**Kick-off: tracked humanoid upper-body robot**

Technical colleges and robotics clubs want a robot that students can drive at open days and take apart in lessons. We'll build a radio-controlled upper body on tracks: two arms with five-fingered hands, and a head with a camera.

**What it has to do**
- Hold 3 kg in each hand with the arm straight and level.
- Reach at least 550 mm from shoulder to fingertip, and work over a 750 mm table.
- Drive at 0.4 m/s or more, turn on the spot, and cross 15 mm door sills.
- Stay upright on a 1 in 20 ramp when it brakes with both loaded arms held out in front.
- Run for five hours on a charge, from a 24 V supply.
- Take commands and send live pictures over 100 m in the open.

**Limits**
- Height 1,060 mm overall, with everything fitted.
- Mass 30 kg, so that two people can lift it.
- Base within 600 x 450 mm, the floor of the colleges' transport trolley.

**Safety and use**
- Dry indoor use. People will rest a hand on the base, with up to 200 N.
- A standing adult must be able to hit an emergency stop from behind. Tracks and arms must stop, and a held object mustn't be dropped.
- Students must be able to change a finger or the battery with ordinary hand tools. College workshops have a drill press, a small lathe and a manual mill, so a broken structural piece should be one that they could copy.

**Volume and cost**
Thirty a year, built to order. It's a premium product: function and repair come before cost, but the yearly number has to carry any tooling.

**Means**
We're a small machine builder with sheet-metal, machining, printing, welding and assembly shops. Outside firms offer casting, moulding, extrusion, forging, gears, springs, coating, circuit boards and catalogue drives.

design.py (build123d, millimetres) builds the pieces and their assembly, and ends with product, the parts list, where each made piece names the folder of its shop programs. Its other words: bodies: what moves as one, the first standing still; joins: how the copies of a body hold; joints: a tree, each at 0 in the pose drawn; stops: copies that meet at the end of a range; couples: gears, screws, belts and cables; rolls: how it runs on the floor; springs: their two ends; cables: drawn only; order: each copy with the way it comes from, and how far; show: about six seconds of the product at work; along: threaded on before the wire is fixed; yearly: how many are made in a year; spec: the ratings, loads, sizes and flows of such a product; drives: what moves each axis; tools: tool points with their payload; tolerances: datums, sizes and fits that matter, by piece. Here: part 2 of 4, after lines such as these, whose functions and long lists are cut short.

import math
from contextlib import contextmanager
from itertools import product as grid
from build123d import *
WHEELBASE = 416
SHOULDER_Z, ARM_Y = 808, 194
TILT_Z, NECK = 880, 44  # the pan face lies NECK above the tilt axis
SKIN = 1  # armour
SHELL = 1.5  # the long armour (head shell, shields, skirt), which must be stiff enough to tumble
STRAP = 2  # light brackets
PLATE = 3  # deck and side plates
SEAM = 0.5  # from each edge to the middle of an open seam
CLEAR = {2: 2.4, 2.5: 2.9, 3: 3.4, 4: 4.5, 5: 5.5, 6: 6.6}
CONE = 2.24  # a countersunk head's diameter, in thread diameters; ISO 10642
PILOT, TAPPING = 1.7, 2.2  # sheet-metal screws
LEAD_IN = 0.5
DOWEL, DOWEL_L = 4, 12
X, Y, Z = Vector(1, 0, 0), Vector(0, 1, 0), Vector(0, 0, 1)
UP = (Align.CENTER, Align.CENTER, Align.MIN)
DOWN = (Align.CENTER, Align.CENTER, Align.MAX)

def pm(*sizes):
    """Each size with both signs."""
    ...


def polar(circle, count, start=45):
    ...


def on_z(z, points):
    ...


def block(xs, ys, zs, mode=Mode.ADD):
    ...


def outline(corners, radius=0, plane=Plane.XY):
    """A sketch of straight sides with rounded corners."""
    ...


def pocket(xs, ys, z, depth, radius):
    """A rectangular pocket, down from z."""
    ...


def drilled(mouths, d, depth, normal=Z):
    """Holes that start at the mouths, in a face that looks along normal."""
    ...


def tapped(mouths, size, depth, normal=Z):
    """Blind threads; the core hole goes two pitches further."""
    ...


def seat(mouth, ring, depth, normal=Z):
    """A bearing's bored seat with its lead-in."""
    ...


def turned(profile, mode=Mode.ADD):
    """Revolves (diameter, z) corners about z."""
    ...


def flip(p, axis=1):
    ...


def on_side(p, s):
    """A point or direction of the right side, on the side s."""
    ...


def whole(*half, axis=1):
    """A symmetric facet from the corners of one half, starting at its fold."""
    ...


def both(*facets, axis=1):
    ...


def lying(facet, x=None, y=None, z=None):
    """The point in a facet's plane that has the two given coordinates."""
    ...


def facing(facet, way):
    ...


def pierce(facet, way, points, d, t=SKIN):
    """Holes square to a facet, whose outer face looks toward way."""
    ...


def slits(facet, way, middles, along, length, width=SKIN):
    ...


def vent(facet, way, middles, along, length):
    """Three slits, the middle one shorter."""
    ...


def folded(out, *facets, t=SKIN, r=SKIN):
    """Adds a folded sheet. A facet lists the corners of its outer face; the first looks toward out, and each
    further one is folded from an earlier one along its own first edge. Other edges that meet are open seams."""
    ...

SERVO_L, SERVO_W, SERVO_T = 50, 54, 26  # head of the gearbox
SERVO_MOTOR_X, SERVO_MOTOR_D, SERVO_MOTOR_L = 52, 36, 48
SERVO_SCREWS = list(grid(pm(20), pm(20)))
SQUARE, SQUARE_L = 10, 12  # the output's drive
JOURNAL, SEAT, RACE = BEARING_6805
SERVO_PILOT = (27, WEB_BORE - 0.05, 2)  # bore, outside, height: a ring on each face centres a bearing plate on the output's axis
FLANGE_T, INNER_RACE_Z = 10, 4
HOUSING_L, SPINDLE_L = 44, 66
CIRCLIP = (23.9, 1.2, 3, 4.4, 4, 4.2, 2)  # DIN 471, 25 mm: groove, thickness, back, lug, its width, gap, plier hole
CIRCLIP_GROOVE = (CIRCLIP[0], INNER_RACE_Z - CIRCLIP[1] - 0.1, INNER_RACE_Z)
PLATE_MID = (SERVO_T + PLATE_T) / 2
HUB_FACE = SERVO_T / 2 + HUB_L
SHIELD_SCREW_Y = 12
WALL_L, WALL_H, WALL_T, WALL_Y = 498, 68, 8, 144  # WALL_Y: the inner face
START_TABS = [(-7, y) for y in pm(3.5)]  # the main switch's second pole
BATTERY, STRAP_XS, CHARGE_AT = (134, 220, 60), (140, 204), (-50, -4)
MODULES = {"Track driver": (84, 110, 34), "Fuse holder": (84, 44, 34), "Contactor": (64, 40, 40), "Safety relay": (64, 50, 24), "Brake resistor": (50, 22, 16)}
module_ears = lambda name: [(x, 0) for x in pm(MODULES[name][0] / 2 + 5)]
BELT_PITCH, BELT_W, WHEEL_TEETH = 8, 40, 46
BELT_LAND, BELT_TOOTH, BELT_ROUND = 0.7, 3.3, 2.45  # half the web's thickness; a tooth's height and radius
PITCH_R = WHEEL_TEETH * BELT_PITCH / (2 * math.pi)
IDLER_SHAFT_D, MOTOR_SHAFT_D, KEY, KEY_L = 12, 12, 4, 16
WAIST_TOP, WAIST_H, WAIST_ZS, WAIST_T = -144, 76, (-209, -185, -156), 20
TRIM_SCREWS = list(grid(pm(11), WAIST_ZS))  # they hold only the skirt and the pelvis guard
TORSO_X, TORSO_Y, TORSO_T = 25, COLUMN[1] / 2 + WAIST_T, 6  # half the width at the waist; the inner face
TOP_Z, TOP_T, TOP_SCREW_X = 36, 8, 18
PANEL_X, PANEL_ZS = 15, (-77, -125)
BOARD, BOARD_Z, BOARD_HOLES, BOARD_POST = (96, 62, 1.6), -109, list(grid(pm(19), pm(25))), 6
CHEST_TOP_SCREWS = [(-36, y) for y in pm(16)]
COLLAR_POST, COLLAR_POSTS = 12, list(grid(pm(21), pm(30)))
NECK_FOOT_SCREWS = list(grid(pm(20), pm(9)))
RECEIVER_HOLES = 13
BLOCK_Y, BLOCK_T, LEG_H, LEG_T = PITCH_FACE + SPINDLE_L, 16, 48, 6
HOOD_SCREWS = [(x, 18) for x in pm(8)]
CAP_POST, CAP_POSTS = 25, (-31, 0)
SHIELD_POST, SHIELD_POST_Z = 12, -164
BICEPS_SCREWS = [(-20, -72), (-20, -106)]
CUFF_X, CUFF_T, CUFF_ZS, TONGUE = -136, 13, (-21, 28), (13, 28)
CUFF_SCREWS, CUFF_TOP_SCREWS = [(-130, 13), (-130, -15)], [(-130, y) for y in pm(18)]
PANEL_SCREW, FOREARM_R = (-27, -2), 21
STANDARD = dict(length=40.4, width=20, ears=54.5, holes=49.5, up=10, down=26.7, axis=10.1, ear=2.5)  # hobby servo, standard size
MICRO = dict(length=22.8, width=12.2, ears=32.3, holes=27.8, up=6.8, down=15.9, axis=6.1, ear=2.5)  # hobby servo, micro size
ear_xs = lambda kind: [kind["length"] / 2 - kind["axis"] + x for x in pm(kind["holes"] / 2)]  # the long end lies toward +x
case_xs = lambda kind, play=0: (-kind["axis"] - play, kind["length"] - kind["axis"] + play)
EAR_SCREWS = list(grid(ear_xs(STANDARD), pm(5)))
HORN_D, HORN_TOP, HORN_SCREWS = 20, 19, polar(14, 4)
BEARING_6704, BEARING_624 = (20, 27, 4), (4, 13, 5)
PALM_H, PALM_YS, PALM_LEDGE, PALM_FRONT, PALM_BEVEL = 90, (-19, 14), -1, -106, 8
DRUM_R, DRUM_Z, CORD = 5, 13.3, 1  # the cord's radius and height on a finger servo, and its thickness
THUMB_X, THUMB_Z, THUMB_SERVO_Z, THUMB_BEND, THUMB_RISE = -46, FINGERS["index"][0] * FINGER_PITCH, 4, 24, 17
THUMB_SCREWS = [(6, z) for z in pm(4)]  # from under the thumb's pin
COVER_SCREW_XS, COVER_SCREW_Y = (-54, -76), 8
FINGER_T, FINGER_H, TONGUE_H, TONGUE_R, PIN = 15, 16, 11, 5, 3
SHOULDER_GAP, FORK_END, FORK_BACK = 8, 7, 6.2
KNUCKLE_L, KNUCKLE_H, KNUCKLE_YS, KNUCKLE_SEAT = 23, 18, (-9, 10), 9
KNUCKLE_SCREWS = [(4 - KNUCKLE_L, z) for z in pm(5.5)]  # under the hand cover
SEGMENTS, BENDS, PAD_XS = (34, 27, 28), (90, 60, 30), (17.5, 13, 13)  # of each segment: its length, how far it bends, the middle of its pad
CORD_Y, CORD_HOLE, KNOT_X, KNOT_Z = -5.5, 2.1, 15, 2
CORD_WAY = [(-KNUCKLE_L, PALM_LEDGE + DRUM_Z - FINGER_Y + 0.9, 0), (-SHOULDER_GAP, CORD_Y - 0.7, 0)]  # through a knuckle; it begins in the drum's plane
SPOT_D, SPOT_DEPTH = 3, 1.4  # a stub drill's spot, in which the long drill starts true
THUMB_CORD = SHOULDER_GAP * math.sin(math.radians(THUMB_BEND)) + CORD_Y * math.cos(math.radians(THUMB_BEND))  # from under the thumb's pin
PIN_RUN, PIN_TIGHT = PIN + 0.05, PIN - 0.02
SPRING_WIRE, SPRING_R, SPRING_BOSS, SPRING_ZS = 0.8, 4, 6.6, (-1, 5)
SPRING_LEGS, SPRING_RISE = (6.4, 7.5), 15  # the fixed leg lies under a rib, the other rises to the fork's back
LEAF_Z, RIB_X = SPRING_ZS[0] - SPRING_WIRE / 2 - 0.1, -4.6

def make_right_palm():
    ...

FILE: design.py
def make_left_palm():
    with BuildPart() as palm:
        add(mirror(make_right_palm(), Plane.XZ, mode=Mode.PRIVATE))
    return palm.part


def finger_tongue(x, low):
    """The next segment hinges on a leaf, whose boss and rib carry its spring. A segment lies along x with its back toward +y."""
    rib = [(x + RIB_X, FORK_BACK - 0.1), (x - SHOULDER_GAP, FORK_BACK - 0.1)]
    with BuildSketch(Plane.XY.offset(-TONGUE_H / 2)) as leaf:
        with Locations((x, 0)):
            Circle(TONGUE_R)
        Polygon((x - SHOULDER_GAP, low[1]), *[(x + low[0], low[1])] * (low[0] > -SHOULDER_GAP), (x, 0.1 - TONGUE_R), (x, TONGUE_R - 0.1), *rib, align=None)
    extrude(leaf.sketch, LEAF_Z + TONGUE_H / 2, dir=Z)
    block([u for u, _ in rib], (SPRING_R + SPRING_WIRE / 2, rib[0][1]), pm(TONGUE_H / 2))
    with Locations((x, 0)):
        Cylinder(SPRING_BOSS / 2, TONGUE_H)
    drilled([(x, 0, TONGUE_H / 2)], PIN_RUN, TONGUE_H)


def finger_fork(end, chin=None):
    """A fork about the origin, closed at the back. Its heel butts on the segment before when the finger is straight, and its chin when it is bent."""
    r = FINGER_T / 2
    heel = [(-5.5, r), (-SHOULDER_GAP, 4.4), (-SHOULDER_GAP, 0)]
    with BuildSketch() as side:
        with BuildLine():
            if chin:
                Polyline(*end, *heel, chin, close=True)
            else:
                tangent = (-r * r / SHOULDER_GAP, -r * math.sqrt(1 - (r / SHOULDER_GAP) ** 2))
                Polyline((0, -r), *end, *heel, tangent)
                RadiusArc(tangent, (0, -r), -r)
        make_face()
    extrude(side.sketch, FINGER_H / 2, both=True)
    z = TONGUE_H / 2 + 0.1
    extrude(outline([(-2 * r, -z), (FORK_END, -z), (FORK_END, z), (-2 * r, z)], 2.1, Plane((0, FORK_BACK, 0), X, -Y)), FINGER_T, dir=-Y, mode=Mode.SUBTRACT)
    drilled([(0, 0, FINGER_H / 2)], PIN_TIGHT, FINGER_H)


def finger_link(length, nose=-SHOULDER_GAP):
    """The next segment's front meets the nose when it is fully bent."""
    r, end = FINGER_T / 2, length - SHOULDER_GAP
    root = [(end, -2.2)] * (nose > -SHOULDER_GAP)
    finger_fork([(length + nose, -r), *root, (end, r)])
    for corner in root:
        fillet(edges().sort_by_distance(corner)[0], 3.2)
    finger_tongue(length, (nose, -r))
    drilled([(FORK_END, CORD_Y, 0)], CORD_HOLE, length + nose - FORK_END, -X)


def make_knuckle():
    way = Vector(CORD_WAY[0]) - Vector(CORD_WAY[1])
    with BuildPart() as knuckle:
        block((-KNUCKLE_L, -SHOULDER_GAP), KNUCKLE_YS, pm(KNUCKLE_H / 2))
        finger_tongue(0, (-SHOULDER_GAP, 0.1 - TONGUE_R))
        drilled([(x, KNUCKLE_YS[1], z) for x, z in KNUCKLE_SCREWS], CLEAR[3], KNUCKLE_YS[1] - KNUCKLE_YS[0], Y)
        drilled([Vector(CORD_WAY[0]) + way * 0.1], CORD_HOLE, 1.2 * way.length, way)
        with Locations(Plane(Vector(CORD_WAY[0]) - way.normalized() * SPOT_DEPTH, z_dir=way).location):
            Cylinder(SPOT_D / 2, 2 * SPOT_DEPTH, align=UP, mode=Mode.SUBTRACT)
            Cone(0, SPOT_D / 2, 0.3 * SPOT_D, align=DOWN, mode=Mode.SUBTRACT)
    return knuckle.part


def make_thumb_knuckle():
    r, down = FINGER_T / 2, (-X).rotate(Axis.Z, THUMB_BEND)
    sole = lambda x, z=0: down * THUMB_RISE + down.cross(Z) * x + Z * z  # a point of the face that stands on the palm
    with BuildPart() as knuckle:
        extrude(outline([(-SHOULDER_GAP, -r), (-SHOULDER_GAP, r), sole(15), sole(-6)]), KNUCKLE_H / 2, both=True)
        drilled([sole(THUMB_CORD)], CORD_HOLE, THUMB_RISE - SHOULDER_GAP, down)
        finger_tongue(0, (-SHOULDER_GAP, 0.1 - TONGUE_R))
        tapped([sole(*p) for p in THUMB_SCREWS], 3, 8, down)
    return knuckle.part


def make_proximal_finger():
    with BuildPart() as segment:
        finger_link(SEGMENTS[0], -FINGER_T / 2 * math.tan(math.radians(BENDS[1] / 2)))
    return segment.part


def make_middle_finger():
    with BuildPart() as segment:
        finger_link(SEGMENTS[1])
    return segment.part


def make_fingertip():
    r, end, bend = FINGER_T / 2, SEGMENTS[2], math.radians(BENDS[2])
    with BuildPart() as tip:
        finger_fork([(end - 9, -r), (end, 0), (end, r - 2), (end - 4, r)], ((r * math.sin(bend) - SHOULDER_GAP) / math.cos(bend), -r))
        fillet(tip.edges().filter_by(Axis.Z).group_by(Axis.X)[-1], 2.5)
        drilled([(KNOT_X, r, z) for z in pm(KNOT_Z)], 2.5, FINGER_T, Y)  # the cord goes up one hole and down the other, and is knotted to length
        drilled([(FORK_END, CORD_Y, -KNOT_Z)], CORD_HOLE, KNOT_X - FORK_END, -X)
    return tip.part


def spring_path(turns):
    """From the fixed leg's tip round the coil to the other tip."""
    low, high = SPRING_ZS
    angle = 360 * turns - SPRING_RISE
    coil = [Vector(0, SPRING_R, high - (high - low) * k / (12 * turns)).rotate(Axis.Z, -angle * k / (12 * turns)) for k in range(12 * turns + 1)]
    return [coil[0] - X * SPRING_LEGS[0], *coil, coil[-1] + X.rotate(Axis.Z, SPRING_RISE) * SPRING_LEGS[1]]


def make_finger_spring(turns):
    first, *coil, last = spring_path(turns)
    leg = lambda root, tip: [root + (tip - root) * k / 4 for k in range(1, 5)]
    with BuildPart() as spring:
        with BuildLine() as path:
            wire = Spline(*leg(coil[0], first)[::-1], *coil, *leg(coil[-1], last))
        with BuildSketch(Plane(first, z_dir=wire % 0)):
            Circle(SPRING_WIRE / 2)
        sweep(path=path.line)
    return spring.part


# ---- Neck; the fork about the tilt axis, the head about the pan face
TILT_CASE, TILT_FACE, TILT_SCREWS = 37, 23.5, [(19, y) for y in pm(9)]
FORK_R, DISC_SCREWS = 12.5, polar(14, 4, 0) + [(0, 0)]
PAN_RACE_Z = 1
HEAD_BASE_XS, HEAD_BASE_Y = (-20, 42), 17
HEAD_BASE_TOP = HORN_TOP - STANDARD["ear"]
CHEEK_SCREWS = [(20, 4.5)]
FRAME_SCREWS = [(y, 10) for y in pm(11)]
CAMERA_HOLES = 7
GUARD_X = -STANDARD["width"] / 2 - STRAP - BOARD_POST - SKIN


def make_neck_foot():
    x, rise = STANDARD["width"] / 2 + STRAP, TILT_Z - SHOULDER_Z - TOP_Z
    with BuildPart() as foot:
        folded(X, whole((x, 16, STRAP), (x, 16, rise - 13)), whole((x, 16, STRAP), (26, 16, STRAP)), t=STRAP, r=STRAP)
        drilled([(x, y, rise - down) for down, y in TILT_SCREWS], CLEAR[3], STRAP, X)
        drilled(on_z(STRAP, [p for p in NECK_FOOT_SCREWS if p[0] > 0]), CLEAR[3], STRAP)
    return foot.part


def make_neck_guard():
    knee = (GUARD_X, 16, 3)
    with BuildPart() as guard:
        folded(-X, whole(knee, (GUARD_X, 16, -22.5)), whole(knee, (-12, 16, 11)))
        drilled([(GUARD_X, y, -down) for down, y in TILT_SCREWS], CLEAR[3], SKIN, -X)
    return guard.part


def make_neck_fork():
    x, y = FORK_R, TILT_FACE + STRAP
    with BuildPart() as fork:
        folded(Z, whole((x, 13, NECK), (x, -13, NECK), axis=0), *both(
            whole((x, 13, NECK), (x, y, 29), axis=0), whole((x, y, 29), (x, y, 0), axis=0)), t=STRAP, r=STRAP)
        for s in pm(1):
            with Locations(Plane((0, s * y, 0), z_dir=Y * s).location):
                Cylinder(FORK_R, STRAP, align=DOWN)
            drilled([(u, s * y, v) for u, v in DISC_SCREWS], CLEAR[3], STRAP, Y * s)
        drilled(on_z(NECK, HORN_SCREWS), CLEAR[3], STRAP)
    return fork.part


def make_head_base():
    with BuildPart() as base:
        block(HEAD_BASE_XS, pm(HEAD_BASE_Y), (PAN_RACE_Z, HEAD_BASE_TOP))
        pocket(case_xs(STANDARD, 0.3), pm(13.5), HEAD_BASE_TOP, STANDARD["up"] - STANDARD["ear"] + 0.3, 3.2)
        drilled([(0, 0, HEAD_BASE_TOP)], HORN_D + 0.6, HEAD_BASE_TOP)
        drilled([(0, 0, PAN_RACE_Z)], 24, BEARING_6704[2] + 0.5, -Z)
        seat((0, 0, PAN_RACE_Z), *BEARING_6704[1:], -Z)
        tapped(on_z(HEAD_BASE_TOP, EAR_SCREWS), 3, 6.5)
        tapped([(HEAD_BASE_XS[0], *p) for p in FRAME_SCREWS], 3, 7, -X)
        for s in pm(1):
            tapped([(x, s * HEAD_BASE_Y, z) for x, z in CHEEK_SCREWS], 3, 6, Y * s)
    return base.part


def make_head_frame():
    x, under = HEAD_BASE_XS[0] - PLATE, [tuple(Vector(p) - facing(CROWN, Z) * SHELL) for p in CROWN]
    knee = lying(under, x=x, y=15.5)
    with BuildPart() as frame:
        folded(-X, whole(knee, (x, 15.5, 5)), whole(knee, lying(under, x=12, y=15.5)), t=PLATE, r=4)
        drilled([(x, *p) for p in FRAME_SCREWS], CLEAR[3], PLATE, -X)
        pierce(CROWN, Z, CROWN_SCREWS, CLEAR[3], SHELL + PLATE)
        pierce(CROWN, Z, [ANTENNA_AT], CLEAR[6], SHELL + PLATE)
    return frame.part


# ---- Torso armour; heights count from the shoulder axis
ARMOUR_Y = TORSO_Y + TORSO_T + SKIN  # outer face where it lies on the torso plates
CHEST_BACK, CHEST_BROW, CHEST_PEAK, CHEST_HEM = (-29, 32, TOP_Z + SKIN), (-81, 30, TOP_Z + SKIN), (-129, 31, -8), (-110, 28, -82)
CHEST_SEAM = (-58, 57, -23)
CHEST_FRONT = whole(CHEST_PEAK, CHEST_HEM)
CHEST_SCREWS = [lying(CHEST_FRONT, y=y, z=-75) for y in pm(11)]
CHEST_FLANK, LAP = [CHEST_PEAK, CHEST_HEM, CHEST_SEAM], SKIN + 0.2  # a tab of the facet above laps behind the flank
FLANK_SCREW = lying(CHEST_FLANK, x=-66, z=-30)
BELLY_NOSE, BELLY_FOOT = (-109, 27), -158


def make_chest():
    upper, out = [CHEST_BROW, CHEST_PEAK, CHEST_SEAM], facing(CHEST_FLANK, Y)
    collarbone, under = lying(upper, x=-52, z=7), [tuple(Vector(p) - out * LAP) for p in CHEST_FLANK]
    seam = lambda x: Vector(CHEST_PEAK) + (Vector(CHEST_SEAM) - Vector(CHEST_PEAK)) * (x - CHEST_PEAK[0]) / (CHEST_SEAM[0] - CHEST_PEAK[0])
    uphill = facing(upper, Y).cross(seam(1) - seam(0))
    root = [tuple(seam(x) - uphill * LAP / uphill.dot(out)) for x in (-72, -60)]
    with BuildPart() as chest:
        folded(Z - X, whole(CHEST_BROW, CHEST_PEAK), whole(CHEST_BROW, CHEST_BACK), CHEST_FRONT, *both(
            [CHEST_BROW, CHEST_PEAK, tuple(seam(-76)), *root, lying(upper, x=-49, z=-14), collarbone],
            [*root, lying(under, x=-61, z=-35), lying(under, x=-72, z=-34)],
            [CHEST_PEAK, CHEST_HEM, lying(CHEST_FLANK, x=-53, z=-65), CHEST_SEAM],
            [CHEST_BACK, CHEST_BROW, collarbone]))
        drilled(on_z(TOP_Z + SKIN, CHEST_TOP_SCREWS), CLEAR[3], SKIN)
        pierce(CHEST_FRONT, -X, CHEST_SCREWS, CLEAR[2])
        for s in pm(1):
            drilled([on_side(Vector(FLANK_SCREW) + out * 0.1, s)], CLEAR[2], LAP, Vector(on_side(out, s)))
            drilled([on_side(FLANK_SCREW, s)], PILOT, 3 * SKIN, Vector(on_side(out, s)))
        vent(CHEST_FRONT, -X, [lying(CHEST_FRONT, y=0, z=z) for z in (-19, -22, -25)], Y, 22)
        slits(CHEST_FRONT, -X, [lying(CHEST_FRONT, y=y, z=-19) for y in pm(22.5)], Y.cross(facing(CHEST_FRONT, -X)), 8)
    return chest.part


def make_belly():
    x, y = BELLY_NOSE
    lap = [tuple(Vector(p) + facing(CHEST_FRONT, X) * SKIN) for p in CHEST_FRONT]  # the tab behind the chest
    top = lying(lap, x=x, y=y)[2]
    hip, waist = (-TORSO_X - 3, ARMOUR_Y, -141), (-TORSO_X - 3, ARMOUR_Y, -65)
    with BuildPart() as belly:
        folded(-X, whole((x, y, top), (x, y, BELLY_FOOT)), whole((x, 20, top), lying(lap, y=20, z=-68)), *both(
            [(x, y, top), (x, y, BELLY_FOOT), hip, waist],
            [waist, hip, (-1, ARMOUR_Y, -139), (-1, ARMOUR_Y, -72), (-7, ARMOUR_Y, -65)]))
        pierce(lap, -X, [Vector(p) + facing(CHEST_FRONT, X) * SKIN for p in CHEST_SCREWS], PILOT)
        for s in pm(1):
            drilled([(-PANEL_X, s * ARMOUR_Y, z) for z in PANEL_ZS], CLEAR[3], SKIN, Y * s)
    return belly.part


BACK_X = 95
BACK_SCREWS = [(y, -62) for y in pm(14)]
RECEIVER_Z = -100
BACK_FLANK = [(BACK_X, 27, -72), (BACK_X, 27, -140), (TORSO_X + 3, ARMOUR_Y, -139), (TORSO_X + 3, ARMOUR_Y, -68)]
CLIP_SCREW = lying(BACK_FLANK, x=68, z=-82)


def make_back_panel():
    corner, hip, waist = BACK_FLANK[1:]
    with BuildPart() as panel:
        folded(X, whole((*corner[:2], -55), corner), *both(
            BACK_FLANK,
            [waist, hip, (1, ARMOUR_Y, -139), (1, ARMOUR_Y, -77), (9, ARMOUR_Y, -68)]))
        drilled([(BACK_X, *p) for p in BACK_SCREWS], PILOT, SKIN, X)
        pierce(BACK_FLANK, Y, [CLIP_SCREW], CLEAR[3])
        pierce([flip(p) for p in BACK_FLANK], -Y, [flip(CLIP_SCREW)], CLEAR[3])
        drilled([(BACK_X, y, RECEIVER_Z) for y in pm(RECEIVER_HOLES)], CLEAR[3], SKIN, X)
        for s in pm(1):
            drilled([(PANEL_X, s * ARMOUR_Y, z) for z in PANEL_ZS], CLEAR[3], SKIN, Y * s)
    return panel.part


COLLAR_Z = TOP_Z + COLLAR_POST + SKIN
NAPE, CREST = (32, 38, COLLAR_Z), (55, 36, 74)
NAPE_PORT = lying(whole(CREST, NAPE), x=41, y=0)  # the pan servo's lead passes here


def make_collar():
    nape, crest, hump, hem = NAPE, CREST, (BACK_X + SKIN, 30, 22), (BACK_X + SKIN, 30, -68)
    slope, rear = [crest, hump, (46, 48, 48)], [hump, hem, (75, 45, -40)]
    with BuildPart() as collar:
        folded(X + Z, whole(crest, hump), whole(crest, nape), whole(nape, (-33, 38, COLLAR_Z)), whole(hump, hem), *both(
            [crest, hump, lying(slope, x=74, z=2), lying(slope, x=44, z=22), lying(slope, x=36, z=52)],
            [hump, hem, lying(rear, x=90, z=-60), rear[2], lying(rear, x=77, z=-1)],
            [(-33, 38, COLLAR_Z), nape, (32, 47, COLLAR_Z - 9), (-40, 47, COLLAR_Z - 9)]))
        pocket((GUARD_X, 26), pm(TILT_FACE + 1), COLLAR_Z, SKIN, 3)  # the neck and its leads pass here
        pierce(whole(crest, nape), Z, [NAPE_PORT], NAPE_GROMMET[0])
        drilled(on_z(COLLAR_Z, COLLAR_POSTS), CLEAR[3], SKIN)
        drilled([(BACK_X + SKIN, *p) for p in BACK_SCREWS], CLEAR[2], SKIN, X)
    return collar.part


SKIRT_Y = TORSO_Y + TORSO_T + SHELL
SKIRT = [(-130, 40, -192), (-TORSO_X - 5, SKIRT_Y, -156), (-TORSO_X - 5, SKIRT_Y, -194)]  # lip, top and bottom of the flank
SKIRT_CHIN, SKIRT_SCREW = lying(SKIRT, x=-112, z=-226), lying(SKIRT, x=-113, z=-206)


def skirt_flank():
    lip, top, bottom = SKIRT
    return [[lip, SKIRT_CHIN, bottom, top, lying(SKIRT, x=-66, z=-156), lying(SKIRT, x=-126, z=-184)],
            [top, bottom, *((x, SKIRT_Y, z) for x, z in ((27, -194), (62, -207), (58, -196), (24, -164), (24, -149), (-21, -149), (-21, -156)))]]


def skirt_holes(s):
    drilled([(x, s * SKIRT_Y, z) for x, z in TRIM_SCREWS if z > WAIST_ZS[0]], CLEAR[4], SHELL, Y * s)


def make_skirt():
    # nose and left flank, with a tab for the right flank: as one piece it wouldn't come off the brake
    lip, out = SKIRT[0], facing(SKIRT, Y)
    rim, under = whole(lip, (-92, 40, -163)), [tuple(Vector(p) - out * SHELL) for p in SKIRT]
    inset = lambda p: lying(under, x=p[0], z=p[2])
    with BuildPart() as skirt:
        folded(-X, [flip(lip), inset(lip), inset(SKIRT_CHIN), flip(SKIRT_CHIN)],
               whole((lip[0], 37, lip[2]), *(lying(rim, x=x, y=y) for x, y in ((-92, 37), (-92, 30), (-119, 30)))),
               [inset(lip), inset(SKIRT_CHIN), lying(under, x=-101, z=-218), lying(under, x=-112, z=-194)], *([flip(p) for p in f] for f in skirt_flank()),
               t=SHELL, r=SHELL)
        pierce(under, Y, [Vector(SKIRT_SCREW) - out * SHELL], PILOT, SHELL)
        skirt_holes(-1)
    return skirt.part


def make_skirt_side():
    with BuildPart() as side:
        folded(Y, *skirt_flank(), t=SHELL, r=SHELL)
        pierce(SKIRT, Y, [SKIRT_SCREW], CLEAR[2], SHELL)
        skirt_holes(1)
    return side.part


def make_pelvis_guard():
    nose, top, bottom = (-92, 14, -214), (-TORSO_X - 3, ARMOUR_Y, -196), (-TORSO_X - 3, ARMOUR_Y, -246)
    side = [nose, top, bottom]
    with BuildPart() as guard:
        chin = lying(side, x=-68, z=-254)
        folded(-X, whole(nose, chin), *both(
            [nose, chin, lying(side, x=-44, z=-270), bottom, top],
            [top, bottom, (TORSO_X, ARMOUR_Y, -230), (TORSO_X, ARMOUR_Y, -196)]))
        for s in pm(1):
            drilled([(x, s * ARMOUR_Y, z) for x, z in TRIM_SCREWS if z == WAIST_ZS[0]], CLEAR[4], SKIN, Y * s)
    return guard.part


# ---- Shoulder and upper-arm armour, about the roll axis
HOOD_Y = BLOCK_Y + BLOCK_T - ARM_Y  # its inner wall lies on the shoulder block
CAP_X = HUB_FACE + LEG_T + CAP_POST + SKIN
BICEPS_Y = SERVO_W / 2 + PLATE + SKIN
SHIELD_TOP, SHIELD_TAB = SERVO_L / 2 + SHELL, SERVO_W / 2 + PLATE + SHIELD_POST + SHELL


def make_hood():
    inner, outer, eave = (31, HOOD_Y, 59), (31, -13, 59), (36, 16, 29)
    with BuildPart() as hood:
        folded(Z, whole(inner, outer, axis=0), whole(inner, (36, HOOD_Y, 29), (26, HOOD_Y, 29), (14, HOOD_Y, 13), axis=0),
               *both([inner, outer, eave, (36, HOOD_Y, 29)], axis=0))
        with BuildSketch(Plane((0, HOOD_Y, 29), X, -Y)):  # arch
            Circle(12)
            Rectangle(24, 12, align=(Align.CENTER, Align.MAX), mode=Mode.SUBTRACT)
            Rectangle(24, 6, align=(Align.CENTER, Align.MAX))
        extrude(amount=-SKIN, mode=Mode.SUBTRACT)
        drilled([(x, HOOD_Y + SKIN, z) for x, z in HOOD_SCREWS], CLEAR[3], SKIN, Y)
    return hood.part


def make_shoulder_cap():
    rim = HUB_FACE + LEG_T + 2
    near, far, tip, skirt = (CAP_X, -56, 17), (CAP_X, 17, 17), (rim, 28, 12), (rim, 15, 27)
    corner, end = [far, tip, skirt], [near, flip(near, 2), (rim, -72, 27)]
    knee, heel = lying(corner, x=50, z=27), lying(end, x=50, z=27)
    with BuildPart() as cap:
        folded(X, whole(near, far, axis=2), whole(far, tip, axis=2), whole(near, heel, end[2], axis=2),
               *both([near, far, knee, heel], [heel, knee, skirt, end[2]], [*corner, knee], axis=2))
        drilled([(CAP_X, y, 0) for y in CAP_POSTS], CLEAR[3], SKIN, X)
    return cap.part


def make_shield():
    top, neck, hip, hem = (28.5, 45, SHIELD_TOP), (28.5, 45, -40), (52, 53, -96), (29, 41, -170)
    lower, tab = whole(hip, hem, axis=0), SHIELD_TAB
    root = lying(lower, x=9, y=tab)
    upper_side, lower_side = [neck, hip, (54, BICEPS_Y + 1, -96)], [hip, hem, (54, BICEPS_Y + 1, -96)]
    with BuildPart() as shield:
        folded(Y, whole(neck, hip, axis=0), whole(neck, top, axis=0), whole((26, *top[1:]), (26, 5, SHIELD_TOP), axis=0),
               whole(hip, hem, (11, *hem[1:]), (11, *root[1:]), axis=0), whole(root, (9, tab, -169), axis=0),
               *both([*upper_side, lying(upper_side, y=BICEPS_Y + 1, z=-44)], [hip, hem, lying(lower_side, y=BICEPS_Y + 1, z=-169), lower_side[2]], axis=0), t=SHELL, r=SHELL)
        drilled([(x, SHIELD_SCREW_Y, SHIELD_TOP) for x in pm(PLATE_MID)], CLEAR[3], SHELL)
        slits(lower, Y, [(x, *root[1:]) for x in pm(10)], Vector(0, hip[1] - hem[1], hip[2] - hem[2]), 6, 2.1)  # bend reliefs
        slits(whole(neck, top, axis=0), Y, [(x, *hip[1:]) for x in (0, *pm(21, 42))], X, 11, SHELL)  # stitches along the fold
        drilled([(0, tab, SHIELD_POST_Z)], CLEAR[3], SHELL, Y)
    return shield.part


def make_biceps():
    y, front, back = BICEPS_Y, -74, -15
    crown, upper, split, lower, hem = (-55, y, -34), (front, y, -61), (front, y, -98), (front, y, -138), (-30, y, -170)
    with BuildPart() as biceps:
        folded(-X, whole(upper, lower), whole(upper, crown), whole(crown, (-29, y, -34)), whole(lower, hem), *both(
            [upper, split, (back, y, split[2]), (back, y, upper[2])],
            [split, lower, (back, y, lower[2]), (back, y, split[2])],
            [crown, upper, (-29, y, upper[2]), (-29, y, -36)],
            [lower, hem, (-29, y, lower[2])]))
        for s in pm(1):
            drilled([(x, s * y, z) for x, z in BICEPS_SCREWS], CLEAR[3], SKIN, Y * s)
    return biceps.part


# ---- Forearm armour, about the elbow axis
FOREARM_Y = HUB_FACE + PLATE
LOBE_SCREWS = [(x, -28) for x in (-37, -56)]
TOP_TAB, NOTCH_Z = (-85, -99), 18  # the top cover keys into each panel


def make_forearm_panel():
    with BuildPart() as panel:
        extrude(outline([(CUFF_X, 21), (CUFF_X, -21), (-125, -21), (-123, -12), (-66, -29), (-64, -34), (-29, -34), (-30, -21), (-19, -3), (-24, 10), (-44, 10), (-48, 21)], 1), STRAP)
        block((TOP_TAB[0] + 1, TOP_TAB[1] - 1), (NOTCH_Z, FOREARM_R), (0, STRAP), Mode.SUBTRACT)
        drilled(on_z(STRAP, CUFF_SCREWS), CLEAR[4], STRAP)
        drilled(on_z(STRAP, [PANEL_SCREW]), CLEAR[3], STRAP)
        drilled(on_z(STRAP, LOBE_SCREWS), CLEAR[2], STRAP)
    return panel.part


def make_forearm_top():
    y, low = FOREARM_Y + SKIN, 21.5
    cuff, knee, peak = (CUFF_X, y, CUFF_ZS[1] + SKIN), (-121, y, CUFF_ZS[1] + SKIN), (-70, y, 40)
    top, tab = whole(knee, peak), [(TOP_TAB[0], y, low), *[(x, y, NOTCH_Z + 1) for x in TOP_TAB], (TOP_TAB[1], y, low)]
    with BuildPart() as cover:
        folded(Z, top, whole(knee, cuff), whole(peak, (-46, y, 23)),
               *both([knee, peak, (-70, y, low), *tab, (-119, y, low)], [cuff, knee, (-122, y, low), (CUFF_X, y, low)]))
        drilled(on_z(cuff[2], CUFF_TOP_SCREWS), CLEAR[3], SKIN)
        vent(top, Z, [lying(top, x=x, y=0) for x in (-79, -82, -85)], Y, 22)
    return cover.part


def make_forearm_bottom():
    y = FOREARM_Y
    rear, knee, cuff, seam = (-30, y, -53), (-97, y, -49), (CUFF_X, y, -29), (-88, y, -22)
    with BuildPart() as cover:
        folded(-Z, whole(rear, knee), whole(knee, cuff), *both(
            [rear, knee, seam, (-30, y, -22)],
            [knee, cuff, (CUFF_X, y, -22), (-123, y, -22), (-121, y, -13), seam]))
        for s in pm(1):
            drilled([(x, s * y, z) for x, z in LOBE_SCREWS], PILOT, SKIN, Y * s)
    return cover.part


def make_hand_cover():
    """About the wrist axis; +y is the back of the hand."""
    edge, half = PALM_H / 2 + SKIN, 33
    cuff, foot, ridge, nose = (-35, 29, half), (-80, 29, half), (-90, 33, half), (-126, 20, half)
    rear, front = [cuff, foot, (-84, 17, edge)], [ridge, nose, (-90, 29, edge)]
    corner = lying(front, x=-122, z=edge)
    with BuildPart() as cover:
        folded(Y, whole(cuff, foot, axis=2), whole(foot, ridge, axis=2), whole(ridge, nose, axis=2), *both(
            [cuff, foot, lying(rear, x=-87, z=half + 2), (-87, 17, edge), (-44, 17, edge)],
            [(-44, 17, edge), (-87, 17, edge), (-87, 3, edge), (-44, 3, edge)],
            [ridge, nose, corner, front[2]],
            [front[2], corner, (-116, 12, edge), (-96, 14, edge)], axis=2))
        vent(whole(cuff, foot, axis=2), Y, [(x, 29, 0) for x in (-66, -69, -72)], Z, 24)
        for s in pm(1):
            drilled([(x, COVER_SCREW_Y, s * edge) for x in COVER_SCREW_XS], CLEAR[2], SKIN, Z * s)
    return cover.part


# ---- Head armour, about the pan axis on top of the fork
NOSE, BROW, CROWN_END, TAIL = (-106, 8, 50), (-44, 20, 88), (15, 20, 98), (95, 17, 69)
CROWN = whole(BROW, CROWN_END)
LIP, TEMPLE = (-107, 13, 45), (-30, 34, 61)
SNOUT_SIDE = [LIP, TEMPLE, (*TEMPLE[:2], 0)]
SNOUT_OUT = facing(SNOUT_SIDE, Y)
SNOUT_INNER = [tuple(Vector(p) - SNOUT_OUT * SHELL) for p in SNOUT_SIDE]
JAW_SCREW, CAMERA_SCREW = lying(SNOUT_SIDE, x=-45, z=42), lying(SNOUT_SIDE, x=-68, z=39)
CROWN_SCREWS = [lying(CROWN, x=-9, y=y) for y in pm(7)]
ANTENNA_AT = lying(CROWN, x=-1, y=0)
CAMERA_AT, CAMERA_DIP = (-82, 0, 43), 13
CAMERA_PLANE = Plane(CAMERA_AT, Y, (-math.cos(math.radians(CAMERA_DIP)), 0, -math.sin(math.radians(CAMERA_DIP))))


def make_head_shell():
    roof = whole(BROW, NOSE)
    cheek = [NOSE, BROW, TEMPLE]
    lip = lying(cheek, x=LIP[0], y=LIP[1])
    ear = [BROW, CROWN_END, (16, 45, 69)]
    ear_front, fin = lying(ear, x=-27, y=45), [CROWN_END, TAIL, (19, 41, 65)]
    fin_tip = lying(fin, x=68, z=50)
    with BuildPart() as shell:
        folded(Z, CROWN, roof, whole(CROWN_END, TAIL), *both(
            [*cheek, lip],
            [lip, TEMPLE, lying(SNOUT_SIDE, x=-25, z=35), lying(SNOUT_SIDE, x=-100, z=22)],
            [*ear, ear_front],
            [ear_front, ear[2], (21, 45, 29), (-20, 45, 21)],
            [CROWN_END, TAIL, fin_tip, fin[2]],
            [fin[2], fin_tip, lying([fin[2], fin_tip, (23, 37, 47)], x=63, z=43), (23, 37, 47)]), t=SHELL, r=SHELL)
        slits(roof, Z, [lying(roof, x=-85, y=0)], Vector(BROW[0] - NOSE[0], 0, BROW[2] - NOSE[2]), 34, 9)
        pierce(CROWN, Z, CROWN_SCREWS, CLEAR[3], SHELL)
        pierce(CROWN, Z, [ANTENNA_AT], CLEAR[6], SHELL)
        for side in both(SNOUT_SIDE):
            s = math.copysign(1, side[0][1])
            pierce(side, Y * s, [(x, s * y, z) for x, y, z in (JAW_SCREW, CAMERA_SCREW)], CLEAR[2], SHELL)
    return shell.part


def make_jaw():
    hinge = lying(SNOUT_INNER, x=-53, z=0)[:2]
    flank = [(-75, 10, 24), (*hinge, -6), (*hinge, 28)]
    chin = lying(flank, x=-66, z=-8)
    with BuildPart() as jaw:
        folded(-X, whole(flank[0], chin), *both(
            [flank[0], chin, *flank[1:]],
            [(*hinge, 28), (*hinge, -6), *(lying(SNOUT_INNER, x=x, z=z) for x, z in ((-27, -3), (-29, 30), (-38, 47), (-51, 47)))]))
        for side in both(SNOUT_INNER):
            s = math.copysign(1, side[0][1])
            x, y, z = Vector(JAW_SCREW) - SNOUT_OUT * SHELL
            pierce(side, Y * s, [(x, s * y, z)], PILOT)
    return jaw.part


def make_camera_bracket():
    edge = [lying(SNOUT_INNER, x=p.X, z=p.Z) for p in (CAMERA_PLANE.from_local_coords((0, v, 0)) for v in (12, 2.5))]
    top = tuple(CAMERA_PLANE.from_local_coords((11, -5, 0)))
    with BuildPart() as bracket:
        folded(-X, whole(*edge, top), *both([*edge, lying(SNOUT_INNER, x=-62, z=46), lying(SNOUT_INNER, x=-62, z=33)]))
        drilled([CAMERA_PLANE.from_local_coords((u, 0, 0)) for u in pm(CAMERA_HOLES)], CLEAR[2], SKIN, CAMERA_PLANE.z_dir)
        for side in both(SNOUT_INNER):
            s = math.copysign(1, side[0][1])
            x, y, z = Vector(CAMERA_SCREW) - SNOUT_OUT * SHELL
            pierce(side, Y * s, [(x, s * y, z)], PILOT)
    return bracket.part


CHEEK_Y, CHEEK_END = 34, 63
STAY_SIDE, STAY_REAR = (24, 38), (6, 36)  # screws: x and z; y and z


def make_right_head_cheek():
    x, y, low = CHEEK_END, CHEEK_Y, HEAD_BASE_Y + SKIN
    slope = [(-22, y, 24), (x, y, 24), (HEAD_BASE_XS[1] + 1, low, 11)]
    with BuildPart() as cheek:
        folded(Y, [(-22, y, 24), (x, y, 24), (x, y, 43), (20, y, 46), (-22, y, 46)],
               [*slope[:2], lying(slope, x=51, z=6), lying(slope, x=slope[2][0], z=6), slope[2], (-12, low, 11)],
               [(11, low, 11), (37, low, 11), (37, low, 0.5), (11, low, 0.5)],
               [(x, y, 24), (x, y, 43), (x, SEAM, 43), (x, SEAM, 24)])
        drilled([(u, low, z) for u, z in CHEEK_SCREWS], CLEAR[3], SKIN, Y)
        drilled([(STAY_SIDE[0], y, STAY_SIDE[1])], CLEAR[2], SKIN, Y)
        drilled([(x, *STAY_REAR)], CLEAR[2], SKIN, X)
    return cheek.part

def make_head_stay():  # it ties the two cheeks together, over the pan servo
    x, y, top, (near, far) = CHEEK_END - SKIN, CHEEK_Y - SKIN, 50, (STAY_SIDE[0] + u for u in pm(6))
    with BuildPart() as stay:
        folded(Z, whole((near, y, top), (far, y, top), (far, 11, top), (x, 11, top)), whole((x, 11, top), (x, 11, STAY_REAR[1] - 5)),
               *both([(near, y, top), (far, y, top), (far, y, STAY_SIDE[1] - 5), (near, y, STAY_SIDE[1] - 5)]))
        for s in pm(1):
            drilled([(STAY_SIDE[0], s * y, STAY_SIDE[1])], PILOT, SKIN, Y * s)
            drilled([(x, s * STAY_REAR[0], STAY_REAR[1])], PILOT, SKIN, X)
    return stay.part


def make_left_head_cheek():
    with BuildPart() as cheek:
        add(mirror(make_right_head_cheek(), Plane.XZ, mode=Mode.PRIVATE))
    return cheek.part


# ---- Bought parts
GROMMET, NAPE_GROMMET = (16, 12, PLATE), (12, 8, SKIN)  # hole, bore, sheet
TRACK_MOTOR_D, TRACK_GEARBOX_L, TRACK_MOTOR_L, TRACK_SHAFT_L = 52, 48, 72, 24  # either motor draws back off its shaft with the other in place
KEY_Z, PIN_L = 5, 16
WASHERS = {5: (5.3, 10, 1), 6: (6.4, 18, 1.6)}  # bore, outside, thickness
NUTS = {3: (5.5, 2.4)}  # across flats, height
CLIP = (10, 1.2, 11)  # bore, wall, and the reach from its screw
SMA, SMA_PITCH = 6.35, 0.706  # the aerial's SMA thread, 1/4-36 UNS
post_thread = lambda length: min(length - 1.5, 6)


def make_belt():
    teeth = 2 * WHEELBASE // BELT_PITCH + WHEEL_TEETH
    half = math.pi * PITCH_R

    def point(s, h):
        """s along the pitch line from the top of the front wheel, h outside it."""
        s %= teeth * BELT_PITCH
        side = 1 if s < WHEELBASE + half else -1
        s -= (WHEELBASE + half) * (side < 0)
        a = max(s - WHEELBASE, 0) / PITCH_R
        return (side * (min(s, WHEELBASE) - WHEELBASE / 2 + (PITCH_R + h) * math.sin(a)), side * (PITCH_R + h) * math.cos(a))

    def face_of(side):
        """One face of the belt, with its round teeth."""
        edges, shoulder = [], BELT_LAND + BELT_TOOTH - BELT_ROUND
        tooth = [(-BELT_ROUND - 0.1, BELT_LAND), (-BELT_ROUND, shoulder), (0, shoulder + BELT_ROUND), (BELT_ROUND, shoulder), (BELT_ROUND + 0.1, BELT_LAND), (BELT_PITCH - BELT_ROUND - 0.1, BELT_LAND)]
        for k in range(teeth):
            a, b, c, d, e, g = (point(k * BELT_PITCH + u, side * h) for u, h in tooth)
            edges += [Edge.make_line(a, b), Edge.make_three_point_arc(b, c, d), Edge.make_line(d, e), Edge.make_line(e, g)]
        return Wire(edges)

    with BuildPart() as belt:
        extrude(Face(face_of(1), [face_of(-1)]), BELT_W, dir=Z, clean=False)
    return belt.part


def make_arm_servo_case():
    with BuildPart() as case:
        with BuildSketch():
            RectangleRounded(SERVO_L, SERVO_W, 3)
            with Locations((SERVO_MOTOR_X / 2, 0)):
                SlotCenterToCenter(SERVO_MOTOR_X, SERVO_MOTOR_D + 3)
        extrude(amount=-SERVO_T)
        with Locations((SERVO_MOTOR_X, 0, -SERVO_T)):
            Cylinder(SERVO_MOTOR_D / 2, SERVO_MOTOR_L, align=DOWN)
        fillet(case.edges().group_by(Axis.Z)[0], 3)
        bore, d, high = SERVO_PILOT
        for z, s in ((0, 1), (-SERVO_T, -1)):
            turned([(bore, z), (d, z), (d, z + s * (high - LEAD_IN)), (d - 2 * LEAD_IN, z + s * high), (bore, z + s * high)])
        drilled(on_z(0, SERVO_SCREWS), 4, SERVO_T)
        drilled([(0, 0, 0)], 16.1, 14)
    return case.part


def make_arm_servo_board():
    with BuildPart() as board:
        block((29, 30.6), pm(13), (-SERVO_T - 18, -SERVO_T))
    return board.part


def make_arm_servo_output():
    with BuildPart() as output:
        extrude(outline(polar(SQUARE * math.sqrt(2), 4, 0), 0.5), SQUARE_L)
        with Locations((0, 0, SQUARE_L)):  # lead-in
            Cone(SQUARE / 2 - 1 + SQUARE_L, SQUARE / 2 - 1, SQUARE_L, align=DOWN, mode=Mode.INTERSECT)
        Cylinder(8, 14, align=DOWN)
    return output.part


def make_track_motor():
    with BuildPart() as motor:
        with BuildSketch():
            RectangleRounded(SERVO_L, SERVO_W, 4)
        extrude(amount=-10)
        turned([(0, -10), (TRACK_MOTOR_D - 2, -10), (TRACK_MOTOR_D - 2, -TRACK_GEARBOX_L), (TRACK_MOTOR_D, -TRACK_GEARBOX_L), (TRACK_MOTOR_D, 12 - TRACK_GEARBOX_L - TRACK_MOTOR_L),
                (40, 12 - TRACK_GEARBOX_L - TRACK_MOTOR_L), (40, -TRACK_GEARBOX_L - TRACK_MOTOR_L), (0, -TRACK_GEARBOX_L - TRACK_MOTOR_L)])
        drilled(on_z(0, SERVO_SCREWS), 4, 10)
        drilled([(0, 0, 0)], MOTOR_SHAFT_D + 0.1, 14)
    return motor.part


def key_shape(mode):
    with BuildSketch(Plane((MOTOR_SHAFT_D / 2 - 2.5, 0, KEY_Z + KEY_L / 2), Z, X)) as plan:
        SlotOverall(KEY_L, KEY)
    extrude(plan.sketch, KEY, mode=mode)


def make_track_motor_shaft():
    with BuildPart() as shaft:
        d = MOTOR_SHAFT_D - 0.02
        turned([(0, -14), (d, -14), (d, TRACK_SHAFT_L - LEAD_IN), (d - 2 * LEAD_IN, TRACK_SHAFT_L), (0, TRACK_SHAFT_L)])
        key_shape(Mode.SUBTRACT)
    return shaft.part


def make_key():
    with BuildPart() as key:
        key_shape(Mode.ADD)
    return key.part


def make_ring(bore, outside, width, outer):
    """One ring of a ball bearing."""
    split = bore + 0.32 * (outside - bore)
    a, b = (split + 0.4, outside) if outer else (bore, split)
    with BuildPart() as ring:
        turned([(a, 0), (b, 0), (b, width), (a, width)])
    return ring.part


def make_circlip():
    groove, thick, back, lug, wide, gap, hole = CIRCLIP
    inner, across = groove / 2, (gap + wide) / 2
    with BuildPart() as clip:
        with BuildSketch() as flat:
            with Locations((0, 0.2 * back)):
                Circle(inner + 0.8 * back)
            with Locations(*[(x, -0.6 * inner) for x in pm(across)]):
                Rectangle(wide, inner + lug, align=(Align.CENTER, Align.MAX))
            Circle(inner + lug, mode=Mode.INTERSECT)
            Circle(inner, mode=Mode.SUBTRACT)
            Rectangle(gap, inner + 2 * lug, align=(Align.CENTER, Align.MAX), mode=Mode.SUBTRACT)
            fillet(flat.vertices(), 0.15 * back)
            with Locations(*[(x, -math.sqrt((inner + lug - hole) ** 2 - across**2)) for x in pm(across)]):
                Circle(hole / 2, mode=Mode.SUBTRACT)
        extrude(amount=thick)
    return clip.part


def servo_case(kind, collar, hole, pitch):
    """A hobby servo stands on the underside of its ears."""
    mid, y = kind["length"] / 2 - kind["axis"], kind["width"] / 2
    with BuildSketch(Plane.XY.offset(-kind["down"])) as plan:
        with Locations((mid, 0)):
            RectangleRounded(kind["length"], kind["width"], y / 10)
    extrude(plan.sketch, kind["down"] + kind["up"])
    block([mid + x for x in pm(kind["ears"] / 2)], pm(y - 1), (0, kind["ear"]))
    Cylinder(collar[0] / 2, kind["up"] + collar[1], align=UP)
    drilled(on_z(kind["ear"], grid(ear_xs(kind), pitch)), hole, kind["ear"])
    drilled([(0, 0, kind["up"] + collar[1])], collar[2] + 0.1, collar[1] + 4)


def make_standard_servo_case():
    with BuildPart() as case:
        servo_case(STANDARD, (13, 1.6, 5.9), CLEAR[3], pm(5))
    return case.part


def disc_horn(low, top, screws):
    turned([(0, low - 4.4), (5.9, low - 4.4), (5.9, low), (HORN_D - 0.04, low), (HORN_D - 0.04, top), (0, top)])
    drilled(on_z(top, screws), 3, top - low)


def make_standard_servo_horn():
    with BuildPart() as horn:
        disc_horn(STANDARD["up"] + 2, HORN_TOP, HORN_SCREWS)
    return horn.part


def make_finger_servo_case():
    with BuildPart() as case:
        servo_case(MICRO, (11.6, 4, 4.8), 2.2, [0])
    return case.part


def make_finger_servo_drum():
    core, rim = 2 * DRUM_R - CORD, 2 * DRUM_R + 2.5 * CORD
    with BuildPart() as drum:
        turned([(0, MICRO["up"] - 4), (4.8, MICRO["up"] - 4), (4.8, DRUM_Z - 2), (rim, DRUM_Z - 2), (rim, DRUM_Z - 1), (core, DRUM_Z - 1), (core, DRUM_Z + 1), (rim, DRUM_Z + 1), (rim, DRUM_Z + 2), (0, DRUM_Z + 2)])
    return drum.part


def make_tilt_servo_case():
    with BuildPart() as case:
        with BuildSketch():
            with Locations((STANDARD["length"] / 2 - STANDARD["axis"], 0)):
                RectangleRounded(STANDARD["length"], STANDARD["width"], 1.5)
        extrude(amount=TILT_CASE / 2, both=True)
        for s in pm(1):
            drilled([(0, 0, s * TILT_CASE / 2)], 6, 3.9, Z * s)
            drilled([(x, s * STANDARD["width"] / 2, z) for x, z in TILT_SCREWS], 3, 6, Y * s)
    return case.part


def make_tilt_servo_disc():
    with BuildPart() as disc:
        disc_horn(TILT_CASE / 2 + 0.5, TILT_FACE, DISC_SCREWS)
    return disc.part


def make_battery():
    with BuildPart() as pack:
        Box(*BATTERY, align=UP)
        fillet(pack.edges(), 4)
        drilled([(BATTERY[0] / 2, CHARGE_AT[0], WALL_H / 2 + CHARGE_AT[1])], 16, 10, X)  # charge socket
    return pack.part


def make_module(name):
    """A cased unit with two ears and a row of terminals; the track driver also has cooling ribs."""
    length, width, height = MODULES[name]
    with BuildPart() as unit:
        block(pm(length / 2 + 10), pm(min(width / 2, 12)), (0, PLATE))
        Box(length, width, height, align=UP)
        block(pm(length / 2), (width / 2 - 10, width / 2), (height / 2, height), Mode.SUBTRACT)
        drilled([(x, width / 2 - 5, height / 2) for x in pm(*range(5, length // 2 - 5, 10))], 5, 2)
        if "driver" in name:
            with Locations((0, 0, height)):
                with GridLocations(7, 0, length // 7, 1):
                    Box(3.5, width, 6, align=DOWN, mode=Mode.SUBTRACT)
        drilled(on_z(PLATE, module_ears(name)), CLEAR[3], PLATE)
    return unit.part


def make_servo_converter():
    with BuildPart() as unit:
        block(pm(24), pm(30), (0, PLATE))
        block(pm(24), pm(20), (0, 22))
        with Locations((0, 0, 22)):
            with GridLocations(7, 0, 6, 1):
                Box(3.5, 40, 6, align=DOWN, mode=Mode.SUBTRACT)
        drilled(on_z(PLATE, BOARD_HOLES), CLEAR[3], PLATE)
    return unit.part


def make_receiver():
    with BuildPart() as unit:
        Box(36, 44, 12, align=UP)
        drilled([(x, 0, 0) for x in pm(RECEIVER_HOLES)], 3, 7, -Z)
    return unit.part


def crown_plane(depth=0):
    n = facing(CROWN, Z)
    return Plane(Vector(ANTENNA_AT) - n * depth, Y.cross(n), n)


TRANSMITTER_SCREWS = [tuple(crown_plane().to_local_coords(Vector(p)))[:2] for p in CROWN_SCREWS]


def make_video_transmitter():
    with BuildPart() as unit:
        block((-15, 11), pm(12), (-10, 0))
        drilled(on_z(0, TRANSMITTER_SCREWS), 3, 7)
        drilled([(0, 0, 0)], SMA, 7)
    return unit.part


def make_mushroom_antenna():
    lean, bend = 65, 6
    knee = Vector(bend * (1 - math.cos(math.radians(lean))), 0, 6 + bend * math.sin(math.radians(lean)))
    way = Vector(math.sin(math.radians(lean)), 0, math.cos(math.radians(lean)))
    with BuildPart() as antenna:
        turned([(0, -9), (SMA, -9), (SMA, 0), (9, 0), (9, 4), (5, 6), (0, 6)])
        with BuildSketch(Plane.XY.offset(6)):
            Circle(2.5)
        revolve(axis=Axis((bend, 0, 6), Y), revolution_arc=lean)
        with BuildSketch(Plane(knee, way.cross(Y), Y)):
            with BuildLine():
                Polyline((0, 26), (0, 0), (2.5, 0), (2.5, 10))
                RadiusArc((2.5, 10), (19, 16), -30)
                Line((19, 16), (19, 18))
                RadiusArc((19, 18), (0, 26), -27)
            make_face()
        revolve(axis=Axis(knee, way))
    return antenna.part


def make_whip_antenna():
    """Its stud points along -z; the whip rises along y."""
    with BuildPart() as whip:
        turned([(0, -6), (3, -6), (3, 0), (6, 0), (6, 23), (0, 23)])
        for (a, b), d in zip((((0, -4, 19), (0, 22, 21)), ((0, 20, 20.5), (0, 90, 57)), ((0, 88, 56), (0, 116, 72))), (6, 7, 4)):
            with Locations(Plane(a, z_dir=Vector(b) - Vector(a)).location):
                Cylinder(d / 2, math.dist(a, b), align=UP)
    return whip.part


def make_camera():
    with BuildPart() as camera:
        Box(19, 15, 5, align=UP)
        turned([(0, 0), (14, 0), (14, 29), (20, 33), (20, 37), (17, 37), (12, 34), (0, 35)])
        drilled([(x, 0, 0) for x in pm(CAMERA_HOLES)], 2, 4.5, -Z)
    return camera.part


def make_grommet(hole, bore, sheet):
    with BuildPart() as grommet:
        turned([(bore, 2), (hole + 2, 2), (hole + 4, 0), (hole, 0), (hole, -sheet), (hole + 1.6, -sheet), (hole - 1, -sheet - 2), (bore, -sheet - 2)])
    return grommet.part


def make_main_switch():
    with BuildPart() as switch:
        Box(21, 15, 2, align=UP)
        Box(18.9, 12.7, 12.5, align=DOWN)
        for s in pm(1):  # snap wedges
            extrude(outline([(s * 9.4, -1.5), (s * 10.2, -PLATE - 0.5), (s * 9.4, -9)], plane=Plane.XZ), 3, both=True)
        extrude(outline([(-8, 2), (8, 2), (8, 6), (0, 3.6), (-8, 3)], plane=Plane.XZ), 5, both=True)
        with Locations(*on_z(-12.5, [(0, 0), (7, 0), *START_TABS])):
            Box(0.8, 4.8, 7.5, align=DOWN)
    return switch.part


STOP_D, STOP_COLLAR, STOP_HEAD, STOP_RISE = 16, (20, 5), (30, 14), 27  # the maker's sizes; collar and head: across, high
STOP_NUT, STOP_PANEL, STOP_BODY, STOP_DEEP, STOP_BLOCK, STOP_TAB = (20, 4), 2, 9.5, 28, (8.8, 17.8), (2.8, 0.5, 6)


def make_stop_button_body():
    with BuildPart() as body:
        Cylinder(STOP_COLLAR[0] / 2, STOP_COLLAR[1], align=UP)
        fillet(body.edges().group_by(Axis.Z)[-1], 1.2)
        Cylinder(STOP_D / 2, STOP_BODY, align=DOWN)
        drilled([(0, 0, STOP_COLLAR[1])], 0.82 * STOP_D + 0.3, STOP_COLLAR[1])  # the head's stem slides here
    return body.part


def make_stop_button_head():
    d, high = STOP_HEAD
    with BuildPart() as head:
        with Locations((0, 0, STOP_RISE)):
            Cylinder(d / 2, high, align=DOWN)
        fillet(head.edges().group_by(Axis.Z)[-1], high / 2)
        fillet(head.edges().group_by(Axis.Z)[0], 1.5)
        with Locations((0, 0, STOP_COLLAR[1] - 0.8)):
            Cylinder(0.41 * STOP_D, STOP_RISE - STOP_COLLAR[1] - 2, align=UP)
        with BuildSketch(Plane.XY.offset(STOP_RISE)):  # arrows that show the way to turn
            for a, place in zip((0, 120, 240), polar(0.38 * d, 3, 0)):
                SlotArc(CenterArc((0, 0), 0.19 * d, a, 60), 0.035 * d)
                with Locations(Location(place, a + 30)):
                    RegularPolygon(0.07 * d, 3)
        extrude(amount=-0.7, mode=Mode.SUBTRACT)
    return head.part


def make_stop_button_nut():
    d, high = STOP_NUT
    with BuildPart() as nut:
        with BuildSketch(Plane.XY.offset(-STOP_PANEL)):
            Circle(d / 2)
            with PolarLocations(d / 2, 12):
                Circle(0.05 * d, mode=Mode.SUBTRACT)
            Circle(STOP_D / 2, mode=Mode.SUBTRACT)
        extrude(amount=-high)
    return nut.part


def make_stop_button_contacts():
    wide, long = STOP_BLOCK
    with BuildPart() as contacts:
        with BuildSketch(Plane.XY.offset(-STOP_BODY)):
            RectangleRounded(STOP_COLLAR[0], STOP_COLLAR[0], 2)
        extrude(amount=-6)
        with Locations((0, 0, -STOP_DEEP)):
            with GridLocations(wide, 0, 2, 1):
                Box(wide - 0.3, long, STOP_DEEP - STOP_BODY - 6, align=UP)
            with GridLocations(wide, long - 1.6 * STOP_TAB[0], 2, 2):
                Box(*STOP_TAB, align=DOWN)
    return contacts.part


def make_nut(size):
    flats, height = NUTS[size]
    with BuildPart() as nut:
        with BuildSketch():
            RegularPolygon(flats / 2, 6, major_radius=False)
            Circle(size / 2, mode=Mode.SUBTRACT)
        extrude(amount=height)
        edge = flats / 16
        turned([(0, 0), (flats, 0), (flats + 3.5 * edge, edge), (flats + 3.5 * edge, height - edge), (flats, height), (0, height)], Mode.INTERSECT)
    return nut.part


def make_cable_clip():
    """A P-clip about its screw."""
    bore, wall, reach = CLIP
    with BuildPart() as clip:
        with BuildSketch(Plane.XZ) as side:
            with Locations((reach, wall + bore / 2)):
                Circle(bore / 2 + wall)
            Polygon((-4.5, 0), (reach, 0), (reach, 2 * wall), (-4.5, 2 * wall), align=None)
            with Locations((reach, wall + bore / 2)):
                Circle(bore / 2, mode=Mode.SUBTRACT)
        extrude(side.sketch, 4.5, both=True)
        drilled([(0, 0, 2 * wall)], CLEAR[3], 2 * wall)
    return clip.part


def make_standoff(length):
    with BuildPart() as post:
        Cylinder(3.245, length, align=UP)
        chamfer(post.edges().filter_by(GeomType.CIRCLE), 0.44)
        with BuildSketch():
            RegularPolygon(2.75, 6, major_radius=False, rotation=30)
        extrude(amount=length, mode=Mode.INTERSECT)
        drilled([(0, 0, length)], 3, post_thread(length))
        turned([(0, 0), (2.35, 0), (2.35, -0.75), (3, -0.75), (3, -5.7), (2.4, -6), (0, -6)])
    return post.part


def make_pin(d, length):
    lead = d / 10
    with BuildPart() as pin:
        turned([(0, 0), (d - 2 * lead, 0), (d, lead), (d, length - lead), (d - 2 * lead, length), (0, length)])
    return pin.part


def make_washer(size):
    bore, outside, thick = WASHERS[size]
    with BuildPart() as washer:
        turned([(bore, 0), (outside, 0), (outside, thick), (bore, thick)])
    return washer.part


def make_pad(size):  # foam is drawn at its free thickness
    with BuildPart() as pad:
        with BuildSketch():
            RectangleRounded(*size[:2], 2)
        extrude(amount=-size[2])
    return pad.part


STANDARDS = {"Button": "ISO7380 M", "Cap": "ISO4762 M", "Countersunk": "ISO10642 M", "Pan": "ISO7045 M", "Tapping": "TAPPING "}
HEADS = {  # diameter, height, hexagon socket
    "Button": {3: (5.7, 1.65, 2), 4: (7.6, 2.2, 2.5), 5: (9.5, 2.75, 3), 6: (10.5, 3.3, 4)},
    "Cap": {3: (5.5, 3, 2.5), 4: (7, 4, 3), 5: (8.5, 5, 4), 6: (10, 6, 5)},
    "Countersunk": {5: (CONE * 5, 3.1, 3)},
    "Pan": {2: (4, 1.6, 0)},
    "Tapping": {2.2: (4.2, 1.8, 0)},
}


def screw_name(kind, size, length):
    return f"{kind} screw {'' if kind == 'Tapping' else 'M'}{size}x{length}"


def make_screw(kind, size, length):
    d, h, socket = HEADS[kind][size]
    shank = [(0, -length), (0.4, -length), (size, 1.8 - length)] if kind == "Tapping" else [(0, -length), (0.8 * size, -length), (size, 0.1 * size - length)]
    dome = [(d, 0.9 * h), (0.9 * d, h)] if kind == "Cap" else [(d, 0.2 * h), (0.85 * d, 0.6 * h), (0.5 * d, h)]
    head = [(size, -h), (d, 0), (0, 0)] if kind == "Countersunk" else [(size, 0), (d, 0), *dome, (0, h)]
    with BuildPart() as screw:
        turned(shank + head)
        with BuildSketch(Plane.XY.offset(head[-1][1])):
            if socket:
                RegularPolygon(socket / 2, 6, major_radius=False)
            else:
                Rectangle(0.45 * d, 0.12 * d)
                Rectangle(0.12 * d, 0.45 * d)
        extrude(amount=-0.55 * h, mode=Mode.SUBTRACT)
    return screw.part


# ---- Placing: each copy is entered once, in the order of assembly
PLACES, SCREWS, BODIES = {}, {}, {"chassis": []}
JOINS, JOINTS, STOPS, SPRUNG, COUPLES, DRIVES, TOOLS, WHEELS, ORDER = ([] for _ in range(9))
OPEN_STEPS, LINKS, TENDONS, PITCH_HOUSINGS = [ORDER], {}, {}, {}
SIDES = {"left": -1, "right": 1}
# Rated and peak N m, degrees a second. With 3 kg in a level arm the shoulder holds 26, elbow and yaw 11.4, the wrist 3.3; a track needs 7.5 to turn on the spot.
# A finger's figures are those of its knuckle, after the cord's friction and the springs.
RATINGS = {"track": (8, 15, 460), "shoulder": (32, 45, 45), "elbow": (15, 24, 60), "wrist": (4, 7, 100), "finger": (0.15, 0.48, 180), "neck": (1.5, 3.2, 120)}
numbers = lambda v: [round(c, 4) + 0 for c in v]


class Link:
    """A body, and the frame that its sizes count from."""

    def __init__(self, body, frame):
        self.body, self.frame = body, frame
        LINKS.setdefault(body, self)

    def at(self, origin=(0, 0, 0), z=Z, x=None):
        return Link(self.body, self.frame * Plane(origin=origin, x_dir=x, z_dir=z).location)

    def turned(self, body, axis=Z, angle=0):
        return Link(body, self.frame * Location((0, 0, 0), axis, angle))

    def point(self, p=(0, 0, 0)):
        return numbers((self.frame * Pos(p)).position)

    def way(self, v):
        return numbers((self.frame * Pos(v)).position - self.frame.position)

    def copy(self, piece):
        PLACES.setdefault(piece, []).append(self.frame)
        name = f"{piece}-{len(PLACES[piece])}"
        BODIES.setdefault(self.body, []).append(name)
        return name

    def step(self, names, way=Z, travel=60):
        OPEN_STEPS[-1].append({"put": names, **({"from": self.way(way), "travel": travel} if OPEN_STEPS[-1] else {})})

    def put(self, piece, way=Z, travel=60):
        name = self.copy(piece)
        self.step([name], way, travel)
        return name

    def screws(self, kind, size, length, mouths, normal=Z, lock=True, more=2):
        """From M3 up, screws are set with thread lock, unless they go into plastic or are loosened for a setting."""
        piece = screw_name(kind, size, length) + ", thread lock" * (lock and size >= 3)
        SCREWS[piece] = (kind, size, length)
        self.step([self.at(p, normal).copy(piece) for p in mouths], normal, length + more)

    def posts(self, length, mouths, normal=Z):
        self.step([self.at(p, normal).copy(f"Standoff {length}") for p in mouths], normal, 8)

    def dowels(self, mouths, host):
        """Pressed into the host by half their length."""
        pins = [self.at((x, y, z - DOWEL_L / 2)).copy("Dowel") for x, y, z in mouths]
        self.step(pins, Z, DOWEL_L)
        press(host, *pins)
        return pins

    def bearing(self, kind, z, housing, shaft, way=Z, join="press"):
        """Sets a bearing in the housing; its inner ring turns with the body shaft."""
        outer, inner = self.at((0, 0, z)).copy(f"Bearing {kind} outer ring"), self.at((0, 0, z)).turned(shaft).copy(f"Bearing {kind} inner ring")
        self.step([outer, inner], way, HOUSING_L)
        JOINS.append([outer, housing, join])
        return inner

    def pads(self, piece, mouths, host):
        """Stuck onto the host, from below."""
        JOINS.extend([self.at(p).put(piece, -Z, 10), host, "glue"] for p in mouths)

    def hinge(self, name, moves, axis=Z, limits=None, at=(0, 0, 0)):
        JOINTS.append({"name": name, "type": "hinge", "on": self.body, "moves": moves, "at": self.point(at), "axis": self.way(axis), **({"range": list(limits)} if limits else {})})

    @contextmanager
    def group(self, name, way=Z, travel=80):
        OPEN_STEPS.append([])
        yield
        ORDER.append({"group": name, "steps": OPEN_STEPS.pop()})
        self.step(["@" + name], way, travel)


def press(shaft, *rings):
    JOINS.extend([ring, shaft, "press"] for ring in rings)


def drive(joint, unit, rating):
    DRIVES.append({"joint": joint, "by": list(unit), **dict(zip(("rated", "peak", "speed"), RATINGS[rating]))})


def put_cartridge(face, output, housing, shaft, length, dowels=()):
    """No press goes through the balls: the first bearing goes onto the shaft and then into the housing, and a sleeve on both rings sets the second."""
    shell = face.put(housing)
    with output.group(f"{output.body} shaft", Z, length + 5):
        spindle = output.put(shaft)
        if dowels:
            output.dowels(on_z(SPINDLE_L, dowels), spindle)
        press(spindle, face.bearing("6805", length - RACE, shell, output.body, -Z))
    press(spindle, face.bearing("6805", INNER_RACE_Z, shell, output.body, -Z))
    JOINS.append([output.at((0, 0, CIRCLIP_GROOVE[1] + 0.05)).put("Circlip 25", -Z, 10), spindle, "snap"])
    return shell


def put_arm_servo(face, output, joint, kind, travel=20):
    name = f"{kind.title()} servo"
    unit = [face.copy(f"{name} case"), output.copy(f"{name} output")]
    face.step(unit + [face.copy(f"{name} board")], -Z, travel)
    drive(joint, unit, kind)
